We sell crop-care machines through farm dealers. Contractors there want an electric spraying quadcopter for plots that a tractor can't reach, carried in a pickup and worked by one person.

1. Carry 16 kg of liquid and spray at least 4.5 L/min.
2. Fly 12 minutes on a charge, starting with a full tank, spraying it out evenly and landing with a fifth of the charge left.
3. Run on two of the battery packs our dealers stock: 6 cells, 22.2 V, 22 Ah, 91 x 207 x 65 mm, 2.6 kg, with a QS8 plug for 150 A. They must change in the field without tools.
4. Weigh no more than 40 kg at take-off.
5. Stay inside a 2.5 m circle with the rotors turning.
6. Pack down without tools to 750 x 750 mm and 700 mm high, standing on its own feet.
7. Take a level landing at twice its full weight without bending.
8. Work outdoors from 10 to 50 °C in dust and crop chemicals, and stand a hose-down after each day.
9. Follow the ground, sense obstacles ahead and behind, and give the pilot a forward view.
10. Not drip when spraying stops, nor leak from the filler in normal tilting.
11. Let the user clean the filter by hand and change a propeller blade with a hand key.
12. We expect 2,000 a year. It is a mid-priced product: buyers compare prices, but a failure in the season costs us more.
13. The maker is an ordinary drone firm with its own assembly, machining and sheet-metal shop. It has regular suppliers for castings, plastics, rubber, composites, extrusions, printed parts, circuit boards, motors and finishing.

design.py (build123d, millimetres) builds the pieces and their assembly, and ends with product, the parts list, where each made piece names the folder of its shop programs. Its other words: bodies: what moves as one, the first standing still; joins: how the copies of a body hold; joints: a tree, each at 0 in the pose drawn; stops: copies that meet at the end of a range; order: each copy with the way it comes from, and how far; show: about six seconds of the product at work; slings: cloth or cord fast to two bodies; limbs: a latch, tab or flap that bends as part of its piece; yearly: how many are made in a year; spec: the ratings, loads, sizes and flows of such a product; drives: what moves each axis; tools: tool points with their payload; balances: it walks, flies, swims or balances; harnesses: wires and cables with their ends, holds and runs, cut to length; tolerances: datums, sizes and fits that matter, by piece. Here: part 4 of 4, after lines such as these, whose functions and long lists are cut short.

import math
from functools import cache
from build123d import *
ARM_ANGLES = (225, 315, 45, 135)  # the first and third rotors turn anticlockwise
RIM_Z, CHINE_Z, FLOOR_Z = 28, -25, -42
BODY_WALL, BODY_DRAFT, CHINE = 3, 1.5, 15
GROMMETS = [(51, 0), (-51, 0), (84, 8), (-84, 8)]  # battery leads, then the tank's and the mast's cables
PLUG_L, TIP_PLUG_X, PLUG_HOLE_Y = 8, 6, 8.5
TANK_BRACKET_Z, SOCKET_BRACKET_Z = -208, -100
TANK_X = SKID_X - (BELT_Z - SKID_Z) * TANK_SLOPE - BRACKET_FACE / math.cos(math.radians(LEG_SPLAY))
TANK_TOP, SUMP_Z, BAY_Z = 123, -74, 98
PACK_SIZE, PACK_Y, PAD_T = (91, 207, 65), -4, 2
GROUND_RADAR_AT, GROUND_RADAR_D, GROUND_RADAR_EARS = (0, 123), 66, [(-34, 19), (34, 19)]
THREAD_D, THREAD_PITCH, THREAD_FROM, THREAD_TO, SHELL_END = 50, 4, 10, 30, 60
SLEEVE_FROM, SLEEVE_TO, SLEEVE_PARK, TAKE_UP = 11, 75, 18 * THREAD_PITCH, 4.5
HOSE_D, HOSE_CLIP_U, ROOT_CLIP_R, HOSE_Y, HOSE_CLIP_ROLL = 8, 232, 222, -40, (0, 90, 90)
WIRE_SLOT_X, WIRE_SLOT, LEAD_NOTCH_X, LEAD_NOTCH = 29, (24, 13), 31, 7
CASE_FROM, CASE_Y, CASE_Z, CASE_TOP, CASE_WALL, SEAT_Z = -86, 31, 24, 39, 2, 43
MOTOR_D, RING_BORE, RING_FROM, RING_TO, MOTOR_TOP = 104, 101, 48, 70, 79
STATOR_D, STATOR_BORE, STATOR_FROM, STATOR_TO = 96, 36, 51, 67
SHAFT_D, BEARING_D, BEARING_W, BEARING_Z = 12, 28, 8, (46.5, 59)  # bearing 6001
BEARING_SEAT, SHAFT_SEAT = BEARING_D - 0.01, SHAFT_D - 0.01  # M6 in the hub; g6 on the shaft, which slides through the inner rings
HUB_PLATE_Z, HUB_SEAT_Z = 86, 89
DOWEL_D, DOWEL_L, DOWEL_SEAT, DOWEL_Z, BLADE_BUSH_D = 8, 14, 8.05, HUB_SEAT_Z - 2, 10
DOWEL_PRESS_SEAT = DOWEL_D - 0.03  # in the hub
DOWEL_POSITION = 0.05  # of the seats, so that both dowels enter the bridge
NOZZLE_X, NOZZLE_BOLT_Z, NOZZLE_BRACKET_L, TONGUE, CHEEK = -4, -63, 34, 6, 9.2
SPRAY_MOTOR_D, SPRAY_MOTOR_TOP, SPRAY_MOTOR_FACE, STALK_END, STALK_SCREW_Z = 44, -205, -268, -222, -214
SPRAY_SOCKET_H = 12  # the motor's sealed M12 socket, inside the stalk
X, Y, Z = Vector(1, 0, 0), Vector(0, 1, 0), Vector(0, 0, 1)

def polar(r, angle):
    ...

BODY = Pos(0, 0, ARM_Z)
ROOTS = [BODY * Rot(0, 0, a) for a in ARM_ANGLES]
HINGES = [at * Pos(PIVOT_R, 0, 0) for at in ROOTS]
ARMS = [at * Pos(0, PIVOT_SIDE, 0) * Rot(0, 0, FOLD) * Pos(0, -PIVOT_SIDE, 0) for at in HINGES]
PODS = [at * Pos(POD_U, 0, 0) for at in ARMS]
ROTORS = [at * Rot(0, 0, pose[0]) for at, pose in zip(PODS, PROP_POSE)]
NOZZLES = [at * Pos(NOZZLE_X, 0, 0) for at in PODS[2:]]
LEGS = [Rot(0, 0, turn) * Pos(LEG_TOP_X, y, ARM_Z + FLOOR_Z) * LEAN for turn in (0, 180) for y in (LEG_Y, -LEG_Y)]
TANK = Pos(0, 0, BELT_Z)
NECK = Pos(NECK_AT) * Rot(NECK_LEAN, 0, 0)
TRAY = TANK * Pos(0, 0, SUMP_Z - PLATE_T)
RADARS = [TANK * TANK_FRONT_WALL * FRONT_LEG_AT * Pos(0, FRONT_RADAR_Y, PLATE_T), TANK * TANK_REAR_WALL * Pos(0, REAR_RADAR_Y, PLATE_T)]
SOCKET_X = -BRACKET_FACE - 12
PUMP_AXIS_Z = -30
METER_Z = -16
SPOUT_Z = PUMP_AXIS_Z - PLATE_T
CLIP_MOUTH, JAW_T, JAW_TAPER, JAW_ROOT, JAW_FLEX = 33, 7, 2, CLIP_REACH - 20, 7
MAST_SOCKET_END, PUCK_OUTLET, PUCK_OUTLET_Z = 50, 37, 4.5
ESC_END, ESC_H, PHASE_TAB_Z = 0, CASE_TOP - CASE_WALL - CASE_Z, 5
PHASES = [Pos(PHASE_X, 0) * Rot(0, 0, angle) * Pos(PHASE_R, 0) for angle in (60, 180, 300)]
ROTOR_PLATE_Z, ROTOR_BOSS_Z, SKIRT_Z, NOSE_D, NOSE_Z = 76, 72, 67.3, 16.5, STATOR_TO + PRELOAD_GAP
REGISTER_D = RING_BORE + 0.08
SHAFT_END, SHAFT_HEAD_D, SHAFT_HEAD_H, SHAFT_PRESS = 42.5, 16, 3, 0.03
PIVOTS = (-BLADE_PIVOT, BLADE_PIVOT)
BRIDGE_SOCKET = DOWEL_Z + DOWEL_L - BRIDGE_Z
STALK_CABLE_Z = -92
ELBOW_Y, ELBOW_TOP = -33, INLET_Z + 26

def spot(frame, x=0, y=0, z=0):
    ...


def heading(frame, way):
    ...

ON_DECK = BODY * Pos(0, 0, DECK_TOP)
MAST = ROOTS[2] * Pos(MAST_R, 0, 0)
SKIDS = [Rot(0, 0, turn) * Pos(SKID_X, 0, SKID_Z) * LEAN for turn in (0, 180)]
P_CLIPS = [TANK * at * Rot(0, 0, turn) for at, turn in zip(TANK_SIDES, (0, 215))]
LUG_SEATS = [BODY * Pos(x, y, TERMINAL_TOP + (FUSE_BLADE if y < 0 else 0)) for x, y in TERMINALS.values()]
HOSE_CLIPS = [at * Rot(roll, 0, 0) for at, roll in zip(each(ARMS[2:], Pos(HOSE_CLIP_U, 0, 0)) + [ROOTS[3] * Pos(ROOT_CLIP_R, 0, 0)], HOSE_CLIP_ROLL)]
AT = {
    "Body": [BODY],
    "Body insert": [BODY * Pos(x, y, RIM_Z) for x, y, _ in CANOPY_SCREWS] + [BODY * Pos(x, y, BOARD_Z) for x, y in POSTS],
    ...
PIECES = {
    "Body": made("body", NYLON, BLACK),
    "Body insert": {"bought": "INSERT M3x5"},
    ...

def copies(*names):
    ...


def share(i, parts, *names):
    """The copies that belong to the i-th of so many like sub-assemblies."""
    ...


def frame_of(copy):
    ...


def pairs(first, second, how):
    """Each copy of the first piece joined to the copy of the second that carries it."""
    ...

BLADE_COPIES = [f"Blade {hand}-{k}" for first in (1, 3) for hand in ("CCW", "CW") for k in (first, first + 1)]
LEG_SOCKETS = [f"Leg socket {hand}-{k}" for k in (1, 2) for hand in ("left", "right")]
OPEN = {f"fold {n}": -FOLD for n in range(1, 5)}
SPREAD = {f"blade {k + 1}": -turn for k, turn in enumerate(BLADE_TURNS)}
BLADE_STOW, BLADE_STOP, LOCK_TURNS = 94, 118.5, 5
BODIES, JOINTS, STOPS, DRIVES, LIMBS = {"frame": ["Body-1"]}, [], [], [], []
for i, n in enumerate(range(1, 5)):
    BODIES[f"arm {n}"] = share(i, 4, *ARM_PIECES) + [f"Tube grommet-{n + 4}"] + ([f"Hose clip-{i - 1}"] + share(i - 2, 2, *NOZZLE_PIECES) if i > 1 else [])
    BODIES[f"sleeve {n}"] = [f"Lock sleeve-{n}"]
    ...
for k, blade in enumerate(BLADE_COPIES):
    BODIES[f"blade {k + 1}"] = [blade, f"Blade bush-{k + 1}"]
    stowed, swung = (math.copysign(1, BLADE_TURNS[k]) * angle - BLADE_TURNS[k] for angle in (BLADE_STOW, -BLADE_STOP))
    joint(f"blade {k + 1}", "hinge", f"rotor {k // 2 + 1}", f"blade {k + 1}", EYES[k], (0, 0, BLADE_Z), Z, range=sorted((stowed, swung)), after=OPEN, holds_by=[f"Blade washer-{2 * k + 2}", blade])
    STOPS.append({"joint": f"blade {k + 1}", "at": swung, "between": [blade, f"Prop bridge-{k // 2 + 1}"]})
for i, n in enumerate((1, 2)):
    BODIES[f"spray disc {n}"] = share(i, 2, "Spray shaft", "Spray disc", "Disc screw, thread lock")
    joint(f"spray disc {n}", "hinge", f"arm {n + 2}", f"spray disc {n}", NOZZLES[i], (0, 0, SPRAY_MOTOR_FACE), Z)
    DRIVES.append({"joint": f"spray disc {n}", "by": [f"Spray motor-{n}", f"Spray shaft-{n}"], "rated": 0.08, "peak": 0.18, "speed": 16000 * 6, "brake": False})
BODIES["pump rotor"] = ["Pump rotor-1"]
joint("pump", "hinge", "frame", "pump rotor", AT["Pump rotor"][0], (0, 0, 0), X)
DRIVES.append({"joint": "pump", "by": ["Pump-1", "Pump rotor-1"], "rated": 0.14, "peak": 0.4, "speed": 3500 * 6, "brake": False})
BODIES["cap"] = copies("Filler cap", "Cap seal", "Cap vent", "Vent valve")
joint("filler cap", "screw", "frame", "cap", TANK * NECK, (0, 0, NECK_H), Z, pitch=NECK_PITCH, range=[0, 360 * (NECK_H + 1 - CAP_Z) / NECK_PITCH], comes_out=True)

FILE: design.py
JOINS = (pairs("Body insert", "Body", "press")  # knurled and set with heat
         + pairs("Tank insert", "Tank", "press")  # they are screwed to the rotational mould and the wall melts round their knurls
         + pairs("Drain neck", "Tank", "weld") + pairs("Power terminal", "Power board", "press")
         + pairs("Hose tee", "Flow meter", "press")  # held by the collet of the push-in port
         + pairs(copies("Flight controller", "Power module", "CAN hub", "Radio"), "Deck", "glue")  # foam tape
         + pairs("Tail lens", "Body", "glue") + pairs("Status lamp", "Tail lens", "glue") + pairs("Tray stud", "Pump tray", "press") + pairs("Root liner", "Root tube", "glue")
         + pairs("Leg", LEG_SOCKETS, "clamp") + pairs("Leg bracket", [f"Leg-{k}" for k in (1, 2, 3, 4, 2, 3)], "clamp") + pairs("Foot", "Skid", "press")
         + pairs("Cap vent", "Filler cap", "snap") + pairs("Vent valve", "Cap vent", "press") + pairs("Cap seal", "Filler cap", "press") + pairs("Cap tether", "Tank", "press")
         + [[strap, held, "tie"] for strap in copies("Pack strap") for held in copies("Battery pack")]  # closed by hook and loop
         + pairs("Pack pad", "Battery plate", "glue") + pairs("Tube grommet", copies("Root tube", "Arm tube"), "press")
         + pairs("Root collar", "Root tube", "press") + pairs("Clip clamp", "Root tube", "clamp") + pairs("Mast foot", ["Root tube-3"], "clamp")
         + pairs("Mast", "Mast foot", "glue") + pairs("GPS puck", "Mast", "glue") + pairs("Pivot bush", "Root hinge", "press")
         + pairs("Arm hinge", "Arm tube", "glue") + pairs("Hose clip", ["Arm tube-3", "Arm tube-4", "Root tube-4"], "press") + pairs("Pod clamp", "Arm tube", "clamp")
         + pairs("Pod rivet", "Arm tube", "stake") + pairs("Phase potting", "ESC", "glue")
         + pairs("ESC", "ESC case", "glue") + pairs("Phase bush", "ESC case", "press") + pairs("Lamp board", "Lamp cap", "glue") + pairs("Stator", "Stator hub", "glue")
         + pairs("Bearing outer", "Stator hub", "press") + pairs("Motor shaft", "Rotor top", "press")
         + pairs("Rotor ring", "Rotor top", "press") + pairs("Magnet ring", "Rotor ring", "glue") + pairs(BLADE_COPIES, "Blade bush", "overmould")
         + pairs("Blade dowel", "Prop hub", "press") + pairs("Friction ring", "Prop bridge", "press"))


# Order of assembly
def put(what, way=Z, travel=40, **more):
    """Steps for copies that come in against a direction of their own frames; those that come the same way share a step."""
    steps = {}
    for copy in copies(what) if isinstance(what, str) else what:
        out = heading(frame_of(copy), way)
        steps.setdefault(tuple(round(v, 3) for v in out), {"put": [], "from": out, "travel": travel, **more})["put"].append(copy)
    return list(steps.values())


def worked_in(what, how):
    return [{"put": copies(what) if isinstance(what, str) else what, "in_place": how}]


def group(name, steps, frame, way, travel):
    return [{"group": name, "steps": steps}, {"put": ["@" + name], "from": heading(frame, way), "travel": travel}]


def nozzle_steps(i):
    def one(name, way=Z, travel=40):
        return put(share(i, 2, name), way, travel)

    head = (put(share(i, 2, "Spray motor", "Spray shaft")) + one("Nozzle shroud", -Z) + one("Shroud screw, thread lock") + one("Nozzle elbow", -Y) + one("Anti-drip valve", -Z)
            + one("Spray disc", -Z) + one("Disc screw, thread lock"))
    return (one("Nozzle bracket", -Z) + one("Nozzle bracket screw, thread lock") + one("Nozzle stalk", -Z, 50) + one("Stalk washer") + one("Stalk bolt") + one("Stalk nut")
            + group(f"nozzle {i + 1}", head, NOZZLES[i], -Z, 50) + one("Stalk screw, thread lock"))


def arm_steps(i):
    def one(name, way=Z, travel=40):
        return put(share(i, 4, name), way, travel)

    n, pod = i + 1, PODS[i]
    bell = one("Rotor top") + one("Motor shaft", Z, 50) + one("Rotor ring", -Z) + one("Magnet ring", -Z)
    motor = (one("Stator hub") + put(share(2 * i, 8, "Bearing outer", "Bearing inner"), -Z) + one("Bearing spacer")
             + put(share(2 * i + 1, 8, "Bearing outer", "Bearing inner")) + one("Stator") + one("Wave washer")
             + group(f"bell {n}", bell, pod, Z, 50) + worked_in([f"Circlip-{n}"], "opened") + one("Motor guard", -Z)
             + group(f"case {n}", one("ESC case") + one("Phase bush"), pod, -Z, 40) + one("Motor screw, thread lock")
             + one("ESC", -Z) + worked_in([f"Phase potting-{n}"], "poured") + one("Case floor", -Z) + one("Floor screw, thread lock") + one("Pod clamp", -Z) + one("Case screw, thread lock", Z, 70))
    arm = (one("Arm tube") + one("Arm hinge", Y) + one("Stow clip", Y, 340) + one("Lock sleeve", Z, 330) + (put([f"Hose clip-{i - 1}"], Z, 180) if i > 1 else [])
           + group(f"pod {n}", motor, pod, X, 130) + one("Pod clamp screw, thread lock") + one("Pod rivet") + (nozzle_steps(i - 2) if i > 1 else [])
           + put([f"Tube grommet-{n + 4}"]) + group(f"lamp {n}", one("Lamp cap") + one("Lamp board", -Z), pod, X, 40) + one("Lamp screw"))
    root_plug = {"put": [f"Tube grommet-{n}"], "path": [[16 * v for v in heading(ROOTS[i], -X)], [0, 0, 60]]}
    return ([{"group": f"outer arm {n}", "steps": arm}, {"put": [f"@outer arm {n}"], "path": [[200 * v for v in heading(pod, -Y)]]}]
            + one("Pivot washer") + one("Pivot bolt", Z, 80) + one("Pivot nut") + one("Clip bolt", Z, 60) + one("Clip nut") + [root_plug])


PLATE_SCREW = copies("Plate screw, thread lock")
TANK_STEPS = (put("Tank") + put("Tank insert")  # the inserts come out of the mould with the tank
              + put("Drain neck", -Z) + group("tray", put("Pump tray") + put("Tray stud", -Z), TRAY, -Z, 40) + put(PLATE_SCREW[6:10])
              + put(copies("Strainer", "Strainer seal"), -Z, 60) + put("Tank outlet", -Z)
              + put(copies("Pump", "Pump rotor"), -Z) + put(copies("Flow meter", "Ground radar"), -Z) + put("Unit nut", Z, 15) + [{"put": copies("Hose tee"), "path": [[14, 0, 0], [0, 0, -40]]}]
              + put("Battery plate") + put(PLATE_SCREW[:2]) + put("Plate pin") + put("Pack pad") + put("P-clip") + put(PLATE_SCREW[10:]))
FRONT_RADAR_STEPS, REAR_RADAR_STEPS = (put(share(i, 2, "Obstacle radar", "Radar window")) + put(share(i, 2, "Radar screw, nylon patch")) for i in (0, 1))
TANK_STEPS += (put("Front radar bracket") + put(PLATE_SCREW[2:4]) + FRONT_RADAR_STEPS
               + group("rear radar", put("Rear radar plate") + REAR_RADAR_STEPS, RADARS[1], Z, 120) + put(PLATE_SCREW[4:6], Z, 120))
ORDER = (put("Body") + put("Body insert", Z, 70) + put("Grommet", -Z) + put("Tail lens", Y) + put("Status lamp", -Z, 30) + put(copies("Camera", "Camera lamp")) + put("Camera screw, nylon patch")
         + [step for i in range(4) for step in group(f"root {i + 1}", put([f"Root tube-{i + 1}"]) + put([f"Root liner-{i + 1}"], Z, 70), ROOTS[i], X, 100)]
         + put(LEG_SOCKETS, -Z) + put("Root washer", Z, 90) + put("Root bolt", Z, 90) + put("Leg plate screw", Z, 90) + put("Leg plate nut", Z, 20)
         + group("board set", put("Power board") + put("Power terminal"), BODY, Z, 90) + put("Standoff", Z, 80)
         + put("Leg", -Z, 90) + put("Leg clamp washer") + put("Leg clamp screw") + put("Leg clamp nut") + put(["Leg bracket-5"], -Z, 400) + put(["Leg bracket-6"], Z, 400)
         + put(copies("Leg bracket")[:4], -Z, 290) + put("Bracket clamp screw, thread lock") + put(copies("Socket housing", "Battery socket"), -X) + put("Socket screw, thread lock")
         + put("Main fuse", Z, 90) + put("Terminal spring washer", Z, 90) + put("Terminal screw", Z, 90))
for i in (0, 1):
    tees = share(i, 2, "Skid tee")
    ORDER += group(f"skid {i + 1}", put([f"Skid-{i + 1}"]) + put(tees[:1], Y, 250) + put(tees[1:], -Y, 250) + put(share(i, 2, "Foot"), Z, 80), SKIDS[i], -Z, 60)
ORDER += (put("Tee bolt") + put("Tee nut") + group("tank set", TANK_STEPS, TANK, -Z, 350) + put("Tank washer") + put("Tank screw, thread lock")
          + put("Root collar", Z, 170) + put("Mast foot", X, 150) + put(["Hose clip-3"], Z, 110) + put("Clip clamp", X, 90) + put("Ear washer") + put("Ear screw") + put("Ear nut") + put("Root hinge", X, 80) + put("Hinge screw, thread lock")
          + put("Hinge ear screw") + put("Pivot bush") + [step for i in range(4) for step in arm_steps(i)]
          + put("Mast") + put("GPS puck") + put("Deck") + put("Deck screw, thread lock") + put(copies("Flight controller", "Power module", "CAN hub", "Radio"))
          + put("Canopy gasket") + [{"put": ["Canopy-1"], "path": [[0, 0, 35], [-15, -15, 0], [0, 0, 70]]}] + put("Canopy screw, nylon patch")
          + put("Cap tether", Z, 60) + group("cap set", put("Filler cap") + put("Cap seal", -Z), TANK * NECK, Z, 40)
          + group("vent set", put("Cap vent") + put("Vent valve", -Z), TANK * NECK, Z, 40)
          + [{"put": copies("Battery pack"), "path": [[0, 0, 20], [0, 330, 0]]}] + worked_in("Pack strap", "threaded")
          + put("Prop hub") + put("Hub screw, thread lock") + put("Blade dowel") + put(copies("Blade washer")[::2]) + put("Blade bush") + put(BLADE_COPIES[::2]) + put(BLADE_COPIES[1::2])
          + put(copies("Blade washer")[1::2]) + [step for i in range(4) for step in group(f"bridge {i + 1}", put([f"Prop bridge-{i + 1}"]) + put(share(i, 4, "Friction ring"), -Z), ROTORS[i], Z, 40)]
          + put("Blade bolt 12.9, thread lock"))


# Wiring
# VBAT, 44.4 V: two packs in series through the 150 A leg sockets, AWG4 leads and the 150 A main fuse on the power board. Unplugging isolates; the radio disarms.
#   114 A hovering full and spraying, 270 A for two seconds. The flight controller lands on low voltage, which it reads on VSENSE.
#   The main fuse clears a short of the bus. Ahead of it, a pack's own pair of leads is guarded only by its insulation and braid.
#   Pods: J3 to J6, 26 A each behind a 50 A fuse, AWG12 to the speed controllers. These drive the stators without sensors, 40 A a phase on AWG10, and feed the pod lamps with 5 V.
#   Pump (J7) and power module (J10), 1.4 A each, and nozzle motors (J8, J9), 3.3 A each, have a 5 A fuse each. Each motor takes a pulse from the flight controller.
# 5 V 3 A from the power module: flight controller, and through it satellite receiver, status lamp and flow meter.
# 12 V 3 A from the power module: CAN hub with the three radars, and the radio with the camera.
BUS_AMPS, POD_AMPS, PHASE_AMPS, NOZZLE_AMPS = 114, 26, 40, 3.3
BEFORE_DECK = "GPS puck-1"
HARNESSES = []


def end(copy, by, at, out, row=None, frame=None, **more):
    frame = frame or frame_of(copy)
    return {"on": copy, "by": by, "at": spot(frame, *at), "out": heading(frame, out), **({"row": heading(frame, row)} if row else {}), **more}


def hold(frame, at, along, **how):
    return {**how, "at": spot(frame, *at), "along": heading(frame, along)}


def via(frame, *points):
    return [spot(frame, *p) for p in points]


def port(pins, side, y, z=7):
    return end("Flight controller-1", f"JST GH {pins}", (24 * side, y, z), side * X, Y, keyed="labelled", fitted_in_place=True, after="Radio-1")


def outlet(number):
    return {"board": "Power board-1", "ref": f"J{number}", "keyed": "labelled", "fitted_in_place": True, "after": BEFORE_DECK}


def cores(start, finish, *nets, size="AWG26", amps=0.2):
    colours = ("red", "black", "white", "yellow", "green", "blue")
    return [[net, f"{start}.{k + 1}", f"{finish}.{k + 1}", f"{size} silicone {colours[k]}", amps] for k, net in enumerate(nets)]


def harness(name, ends, runs, holds=None, after="Radio-1", **conductors):
    lengths = iter(CUT_LENGTHS.get(name.rstrip(" 1234UVW") if name not in CUT_LENGTHS else name, ()))
    for run in runs:
        way = run["via"] if isinstance(run, dict) else run
        way[:] = [next(lengths, 0) if step == 0 else step for step in way]
    HARNESSES.append({"name": name, "after": after, "ends": ends, "holds": holds or {}, "runs": runs, **conductors})


def sleeved(*way, cover="sleeve"):
    return {"via": list(way), "cover": cover}


CUT_LENGTHS = {"Arm": (97, 110, 675, 76, 65, 110, 230), "Phase": (19,), "Pod lamp": (105,), "Pack lead": (135,), "Supply": (155, 49, 49), "Controller supply": (34,), "Hub link": (30,),
               "Hub supply": (45,), "Radio link": (34,), "Radio supply": (180,), "Camera lead": (70,), "Status lamp lead": (120,), "Power module feed": (164,), "Satellite lead": (80, 355),
               "Right tank loom": (270, 135, 95, 120, 285, 50, 41), "Left tank loom": (295, 215, 195, 130, 120, 205, 115, 100, 95, 185), "Suction hose": (215,), "Pressure hose": (180,),
               "Nozzle hose 1": (365, 630, 255, 96), "Nozzle hose 2": (325, 270, 335, 226, 96)}
CAN = ("+12V", "GND", "CANH", "CANL")
for i, n in enumerate(range(1, 5)):
    pod, (sx, sy) = PODS[i], (math.copysign(1, v) for v in polar(1, ARM_ANGLES[i]))
    lead_z = CASE_Z + 7
    down_to_root = via(BODY, (sx * 58, sy * 22, 33), (sx * 58, sy * 20, 16), (sx * 43, sy * 36, 4))
    ends = {"power": outlet(n + 2), "pulse": port(2, sx, sy * 30),
            "esc": end(f"ESC-{n}", "lead", (ESC_END, 0, lead_z), X, Y, pod, pins={pin: spot(pod, ESC_END, y, lead_z) for pin, y in zip("1234", (-2.5, 2.5, -5.6, 5.6))})}
    holds = {name: hold(frame_of(plug), (PLUG_HOLE_Y, 0, PLUG_L / 2), Z, by=plug, after=plug) for name, plug in (("root", f"Tube grommet-{n}"), ("tip", f"Tube grommet-{n + 4}"))}
    runs = [["power", 0, "root"], ["pulse", 0, *down_to_root, "root"],
            sleeved("root", 0, *via(HINGES[i], (-90, 3, 0), (0, 8, 0), (12, 13, 0), (17, 25, 0)), *via(ARMS[i], (0, 8, 0), (90, 3, 0)), "tip", cover="braid"),
            sleeved("tip", 0, *via(pod, (WIRE_SLOT_X, 0, 5), (WIRE_SLOT_X, 0, 19), (16, 0, lead_z)), "esc", cover="braid")]
    wires = [["GND", "power.1", "esc.1", "AWG12 silicone black", POD_AMPS], [f"POD{n}", "power.2", "esc.2", "AWG12 silicone red", POD_AMPS],
             [f"PULSE{n}", "pulse.1", "esc.3", "AWG26 silicone white", 0.01], ["GND", "pulse.2", "esc.4", "AWG26 silicone black", 0.01]]
    if i > 1:
        ends.update(feed=outlet(n + 5), spin=port(2, sx, 20), nozzle=end(f"Spray motor-{i - 1}", "M12 4", (0, 0, SPRAY_MOTOR_TOP + SPRAY_SOCKET_H), Z, X, amps=8, fitted_in_place=True))
        runs += [["feed", 0, "root"], ["spin", 0, *down_to_root, "root"],
                 sleeved("tip", 0, *via(pod, (LEAD_NOTCH_X + 1, 0, -22), (LEAD_NOTCH_X + 1, 6, -45), (10, 26, -72), (NOZZLE_X, 14, STALK_CABLE_Z), (NOZZLE_X, 2, -120)), "nozzle", cover="shrink")]
        wires += [["GND", "feed.1", "nozzle.1", "AWG22 silicone black", NOZZLE_AMPS], [f"NOZZLE{i - 1}", "feed.2", "nozzle.2", "AWG22 silicone red", NOZZLE_AMPS],
                  [f"SPIN{i - 1}", "spin.1", "nozzle.3", "AWG26 silicone white", 0.01], ["GND", "spin.2", "nozzle.4", "AWG26 silicone black", 0.01]]
    # The leads go down the open tubes with the pod; the slit plugs and the lamp follow, and the board is plugged before the deck covers it.
    harness(f"Arm {n}", ends, runs, holds, after=f"Stalk nut-{i - 1}" if i > 1 else f"@pod {n}", wires=wires)
    for phase, at in zip("UVW", PHASES):  # the stripped end is bent on to its tab and soldered from below, before the potting
        harness(f"Phase {phase} {n}", {"stator": end(f"Stator-{n}", "lead", spot(at, z=STATOR_FROM - 3), -Z), "esc": end(f"ESC-{n}", "solder", (1, 0, PHASE_TAB_Z), -X, frame=frame_of(f"ESC-{n}") * at, exit=list(Z))},
                [["stator", 0, "esc"]], after=f"ESC-{n}", wires=[[f"{phase}{n}", "stator.1", "esc.1", "AWG10 silicone black", PHASE_AMPS]])
    harness(f"Pod lamp {n}", {"esc": end(f"ESC-{n}", "lead", (ESC_END, -11, lead_z), X, Y, pod, pitch=1.3), "lamp": {"board": f"Lamp board-{n}", "ref": "J1", "out": heading(pod, -X)}},
            [["esc", 0, *via(pod, (18, -9, lead_z), (WIRE_SLOT_X, -8, 22), (22, -12, 6), (22, -11, -8), (32, -8, -4), (35, -2, 8)), "lamp"]], after=f"Tube grommet-{n + 4}", wires=cores("esc", "lamp", "+5V", "GND"))
for i, (side, nets) in enumerate(((1, ("VBAT", "MID1")), (-1, ("MID2", "GND")))):
    n = i + 1
    harness(f"Pack lead {n}", {"pack": end(f"Battery pack-{n}", "lead", (side * 4, -PACK_SIZE[1] / 2, 48), -Y, Z, pitch=9),
                               "plug": end(f"Battery socket-{n}", "QS8 2", (SOCKET_X, -26, 0), -Y, side * Z, amps=150, mm2=22, keyed="either pack fits either side")},
            [["pack", 0, [side * 54, -140, 352], [side * 84, -164, 353], [side * 112, -140, 354], "plug"]], after="Pack strap-1", wires=cores("pack", "plug", *nets, size="AWG4", amps=BUS_AMPS))
    lugs = {net: end(f"Power terminal-{2 * i + k + 1}", "ring M5", (0, 0, 0), side * X, Z, LUG_SEATS[2 * i + k], mm2=25) for k, net in enumerate(nets)}
    harness(f"Supply {n}", {"socket": end(f"Socket housing-{n}", "lead", (SOCKET_X, 24, 0), Y, side * Z, pitch=9), **lugs},
            [sleeved("socket", 0, [side * 114, -12, 372], [side * 106, -3, 402], [side * 72, 0, 420], "floor", cover="braid"), *[["floor", 0, net] for net in nets]],
            {"floor": hold(BODY, (*GROMMETS[i], FLOOR_Z - 4), Z)}, after="Main fuse-1",
            wires=[[net, f"socket.{k + 1}", f"{net}.1", f"AWG4 silicone {colour}", BUS_AMPS] for k, (net, colour) in enumerate(zip(nets, ("red", "black")))])
for name, first, second, points, nets in (
        ("Controller supply", end("Power module-1", "JST GH 3", (8, -18, 7), -Y, X), end("Flight controller-1", "JST GH 3", (-14, 36.5, 7), Y, X), [(-16, 54, 42)], ("+5V", "GND", "VSENSE")),
        ("Hub link", end("CAN hub-1", "JST GH 3", (-8, -22, 7), -Y, X), end("Flight controller-1", "JST GH 3", (14, 36.5, 7), Y, X), [(15, 52, 42)], ("CANH", "GND", "CANL")),
        ("Hub supply", end("Power module-1", "JST GH 2", (8, 8, 13.6), Z, Y), end("CAN hub-1", "JST GH 2", (-8, 8, 13.6), Z, Y), [(0, 98, 56)], ("+12V", "GND")),
        ("Radio link", end("Radio-1", "JST GH 5", (0, 18, 7), Y, X), end("Flight controller-1", "JST GH 5", (0, -36.5, 7), -Y, X), [(0, -54, 42)], ("SBUS", "GND", "TX>RX", "RX>TX")),
        ("Radio supply", end("Power module-1", "JST GH 2", (4, -8, 13.6), Z, X), end("Radio-1", "JST GH 2", (-18, 8, 14.6), Z, X), [(-20, 60, 57), (-19, 0, 56), (-18, -60, 57)], ("+12V", "GND")),
        ("Camera lead", end("Radio-1", "JST GH 6", (0, -18, 7), -Y, X), end("Camera-1", "lead", (0, 0, 0), -Z, X, pitch=1.1), [(0, -128, 28), (0, -146, 6)], ("+12V", "GND", "TX+", "TX-", "RX+", "RX-")),
        ("Status lamp lead", end("Flight controller-1", "JST GH 5", (0, 36.5, 7), Y, X), end("Status lamp-1", "lead", (0, 15, -BODY_WALL - 10.5), -Z, -X, pitch=1.2),
         [(-1.5, 70, 33), (-1.5, 116, 33), (0, 136, 20)], ("+5V", "GND", "RED", "GREEN", "BLUE"))):
    harness(name, {"a": {**first, "keyed": "labelled"}, "b": {**second, "keyed": "labelled"}}, [sleeved("a", 0, *via(BODY, *points), "b", cover="twisted")], wires=cores("a", "b", *nets))
harness("Power module feed", {"feed": outlet(10), "module": end("Power module-1", "lead", (-9, -18, 7), -Y, X, pitch=2)},
        [["feed", 0, *via(BODY, (-47, -22, 14), (-60, -14, 24), (-58, 8, 52), (-36, 48, 42)), "module"]], after=BEFORE_DECK,
        wires=[["GND", "feed.1", "module.1", "AWG20 silicone black", 1.4], ["MODULE", "feed.2", "module.2", "AWG20 silicone red", 1.4]])
harness("Satellite lead", {"puck": end("GPS puck-1", "lead", (0, -PUCK_OUTLET, PUCK_OUTLET_Z), -Y, X, pitch=0.6), "port": port(6, 1, 0, 16)},
        [sleeved("puck", 0, *via(AT["GPS puck"][0], (0, -50, -6), (3, -30, -15)), "mast", 0, *via(MAST, (-6, -22, 32), (-14, -32, 0)), *via(BODY, (135, 60, -42), (112, 14, -62), (88, 4, -60), (87, 4, -30), (72, 0, 36)), "port")],
        {"mast": hold(MAST, (0, -7.2, 62), -Z, tie="Mast-1")}, wires=cores("puck", "port", "+5V", "GND", "TX>RX", "RX>TX", "SCL", "SDA"))


def under_tank(side, y=15, along=Y):
    facet_frame = TANK * Pos(side * TANK_X, 0, 0) * Rot(0, side * 60, 0)
    return hold(facet_frame, (side * 3.4, y, -50), along, by="tape", on="Tank-1")


def leg_ties(leg):
    return {name: hold(LEGS[leg], (0, 13.6, z), Z, tie=f"Leg-{leg + 1}") for name, z in (("low", -262), ("high", -150))}


harness("Right tank loom", {"rear": end("Obstacle radar-2", "lead", (-31, -6, 7), -X, Y, pitch=1.2), "ground": end("Ground radar-1", "lead", (GROUND_RADAR_D / 2, 0, -8), X, Y, pitch=1.2),
                            **{name: end("CAN hub-1", "JST GH 4", (x, -22, 7), -Y, X, keyed="like CAN ports", fitted_in_place=True) for name, x in (("hub1", 3), ("hub2", 12))}},
        [sleeved("rear", 0, [95, 202, 234], [150, 168, 222], [190, 128, 200], [204, 96, 182], "low"), sleeved("ground", 0, [85, 110, 130], "belly", 0, [180, 90, 182], [200, 82, 188], "low"),
         sleeved("low", 0, *via(LEGS[0], (2, 18, TANK_BRACKET_Z)), "high", 0, [134, 80, 352], [108, 55, 385], [86, 11, 435], [82, 11, 470], [74, 12, 530], "deck"), ["deck", 0, "hub1"], ["deck", 0, "hub2"]],
        {**leg_ties(0), "belly": under_tank(1, 95, Z), "deck": hold(ON_DECK, (52, 30, 3), Y, tie="Deck-1")}, wires=cores("rear", "hub1", *CAN) + cores("ground", "hub2", *CAN))

harness("Left tank loom", {"front": end("Obstacle radar-1", "lead", (-31, -6, 7), -X, Y, pitch=1.2), "pump": end("Pump-1", "lead", (-52, 8, PUMP_AXIS_Z + 10), -X, Y, pitch=2),
                           "meter": end("Flow meter-1", "lead", (-6, -13, -22), -Y, X, pitch=1.2), "feed": outlet(7), "flow": port(3, -1, -10), "pulse": port(2, -1, 6),
                           "hub": end("CAN hub-1", "JST GH 4", (4, -10, 13.6), Z, X, keyed="like CAN ports", fitted_in_place=True, after="Radio-1")},
        [sleeved("front", 0, [-70, -192, 150], [-118, -155, 174], [-142, -70, 168], "belly"), sleeved("pump", 0, [-92, 45, 108], [-112, -30, 140], [-134, -22, 162], "belly"),
         sleeved("meter", 0, [-106, 30, 108], [-110, -32, 140], [-133, -24, 162], "belly"), sleeved("belly", 0, [-172, 52, 160], [-202, 52, 178], "low"),
         sleeved("low", 0, *via(LEGS[3], (2, 18, TANK_BRACKET_Z)), "high", 0, [-125, 35, 390], [-86, 9, 435], [-84, 8, 462], "split"),
         ["split", 0, *via(BODY, (-80, 10, 20), (-66, 14, 27), (-50, 20, 14)), "feed"], ["split", 0, *via(BODY, (-66, -8, 32)), "flow"], ["split", 0, *via(BODY, (-66, 6, 32)), "pulse"],
         ["split", 0, *via(BODY, (-62, 26, 38), (-20, 52, 54), (18, 70, 58)), "hub"]],
        {**leg_ties(3), "belly": under_tank(-1), "split": hold(BODY, (-84, 8, -15), Z)}, BEFORE_DECK,
        wires=cores("front", "hub", *CAN) + cores("meter", "flow", "+5V", "GND", "FLOW")
        + [["GND", "feed.1", "pump.1", "AWG20 silicone black", 1.4], ["PUMP", "feed.2", "pump.2", "AWG20 silicone red", 1.4],
           ["DOSE", "pulse.1", "pump.3", "AWG26 silicone white", 0.01], ["GND", "pulse.2", "pump.4", "AWG26 silicone black", 0.01]])


def hose(name, first, second, way, holds=None, d=HOSE_D, after="Radio-1"):
    harness(name, {"a": first, "b": second}, [["a", 0, *way, "b"]], holds, after, cables=[{"kind": f"clear PU hose {d}x{6 if d == HOSE_D else 8}", "d": d, "from": "a", "to": "b", "colour": "white", "finish": "clear"}])


hose("Suction hose", end("Tank outlet-1", "fitting", (28, 0, SPOUT_Z), X), end("Pump-1", "fitting", (64, 14, PUMP_AXIS_Z), X), via(TRAY, (66, -30, -31), (112, 16, -31), (72, 62, -31)), d=12)
hose("Pressure hose", end("Pump-1", "fitting", (-60, -22, PUMP_AXIS_Z - 14), -X), end("Flow meter-1", "fitting", (-28, 0, METER_Z), -X), via(TRAY, (-125, 22, -44), (-164, 52, -30)))
for i, (start, below, above) in enumerate((
        (end("Hose tee-1", "fitting", (62, 0, METER_Z), X), [[40, 80, 106], [110, 92, 108], [165, 118, 140], [189, 128, 200]], [[156, 122, 330], [180, 122, 470], [192, 165, 534], [196, 240, 548], [150, 308, 522]]),
        (end("Hose tee-1", "fitting", (42, 0, METER_Z - 20), -Z), [[-85, 95, 58], [-140, 118, 90], [-189, 128, 195]],
         [[-138, 122, 335], [-112, 110, 410], [-125, 125, 452], "root", 0, [-205, 192, 458], [-252, 170, 458], [-268, 90, 459]]))):
    hose(f"Nozzle hose {i + 1}", start, end(f"Nozzle elbow-{i + 1}", "fitting", (0, ELBOW_Y, ELBOW_TOP), Z),
         [*below, "tank", 0, *above, "arm", 0, *via(NOZZLES[i], (-70, *polar(HOSE_Y - 3, HOSE_CLIP_ROLL[i])), (-12, -35, -45 - 15 * i), (0, -30, -95)), "stalk", 0],
         {"tank": hold(P_CLIPS[i], (12, 0, 5.6), Y if i == 0 else -Y, by=f"P-clip-{i + 1}"), "arm": hold(HOSE_CLIPS[i], (0, HOSE_Y, 0), X, by=f"Hose clip-{i + 1}"),
          "stalk": hold(NOZZLES[i], (0, -30, -160), -Z, by=f"Nozzle stalk-{i + 1}"), **({"root": hold(HOSE_CLIPS[2], (0, HOSE_Y, 0), X, by="Hose clip-3")} if i else {})})

product = {
    "name": "Agricultural spraying quadcopter",
    "yearly": 2000,
    "pieces": PIECES,
    "bodies": BODIES,
    "joins": JOINS,
    "joints": JOINTS,
    "stops": STOPS,
    "drives": DRIVES,
    "limbs": LIMBS,
    "slings": [["Cap tether-1", "frame", "cap"]],
    "tools": [{"on": "Tank-1", "at": spot(TANK, 0, 0, SUMP_Z), "payload_kg": 16}],  # the liquid, taken at the sump
    "balances": True,
    "order": ORDER,
    "tolerances": {"Motor shaft": {"features": [{"at": [0, 0, z], "d": d, "size": "js6"} for z, d in ((BEARING_Z[1], SHAFT_SEAT), (ROTOR_BOSS_Z, SHAFT_D + SHAFT_PRESS))]},
                   "Rotor top": {"features": [{"at": [0, 0, ROTOR_BOSS_Z], "d": SHAFT_D, "size": "JS6"}, {"at": [0, 0, RING_TO - 1], "d": REGISTER_D, "size": "js7"}]},
                   "Prop hub": {"features": [{"at": [x, 0, HUB_SEAT_Z - 1], "d": DOWEL_PRESS_SEAT, "size": "JS8", "position": DOWEL_POSITION} for x in PIVOTS]},
                   "Prop bridge": {"features": [{"at": [x, 0, BRIDGE_SOCKET / 2], "d": DOWEL_SEAT, "size": "H8", "position": DOWEL_POSITION} for x in PIVOTS]},
                   "Rotor ring": {"features": [{"at": [0, 0, RING_TO - 1], "d": RING_BORE, "size": "H7"}]},
                   "Stator hub": {"features": [{"at": [0, 0, z + BEARING_W / 2], "d": BEARING_SEAT, "size": "JS6"} for z in BEARING_Z]}},
    "harnesses": HARNESSES,
    "show": [{"move": {jaw["name"]: JAW_FLEX for jaw in LIMBS}, "seconds": 0.1}, {"move": OPEN, "seconds": 1.5}, {"move": {jaw["name"]: 0 for jaw in LIMBS}, "seconds": 0.1},
             {"move": {f"lock {n}.slide": LOCK_TURNS * THREAD_PITCH - SLEEVE_PARK for n in range(1, 5)}, "seconds": 0.3},
             {"move": {f"lock {n}.{how}": to for n in range(1, 5) for how, to in (("slide", -SLEEVE_PARK), ("turn", -360 * LOCK_TURNS))}, "seconds": 0.8},
             {"move": SPREAD, "seconds": 1},
             {"move": {"rotor 1": 1800, "rotor 2": -1800, "rotor 3": 1800, "rotor 4": -1800, "spray disc 1": 3600, "spray disc 2": -3600, "pump": 1800}, "seconds": 3, "steady": True}],
    "spec": {"grams": 20200, "size": [None, None, 612], "volts": 44.4, "watts": 5060, "run_hours": 0.2, "use": "outdoor", "celsius": [10, 50], "rpm": 2900,  # 15 kg equipped and 5.2 kg of packs
             "flows": [{"of": "water", "bar": 0.02, "in": spot(TANK * NECK), "out": spot(AT["Tank outlet"][0], 24, 0, SPOUT_Z), "bore": 3}]},
}
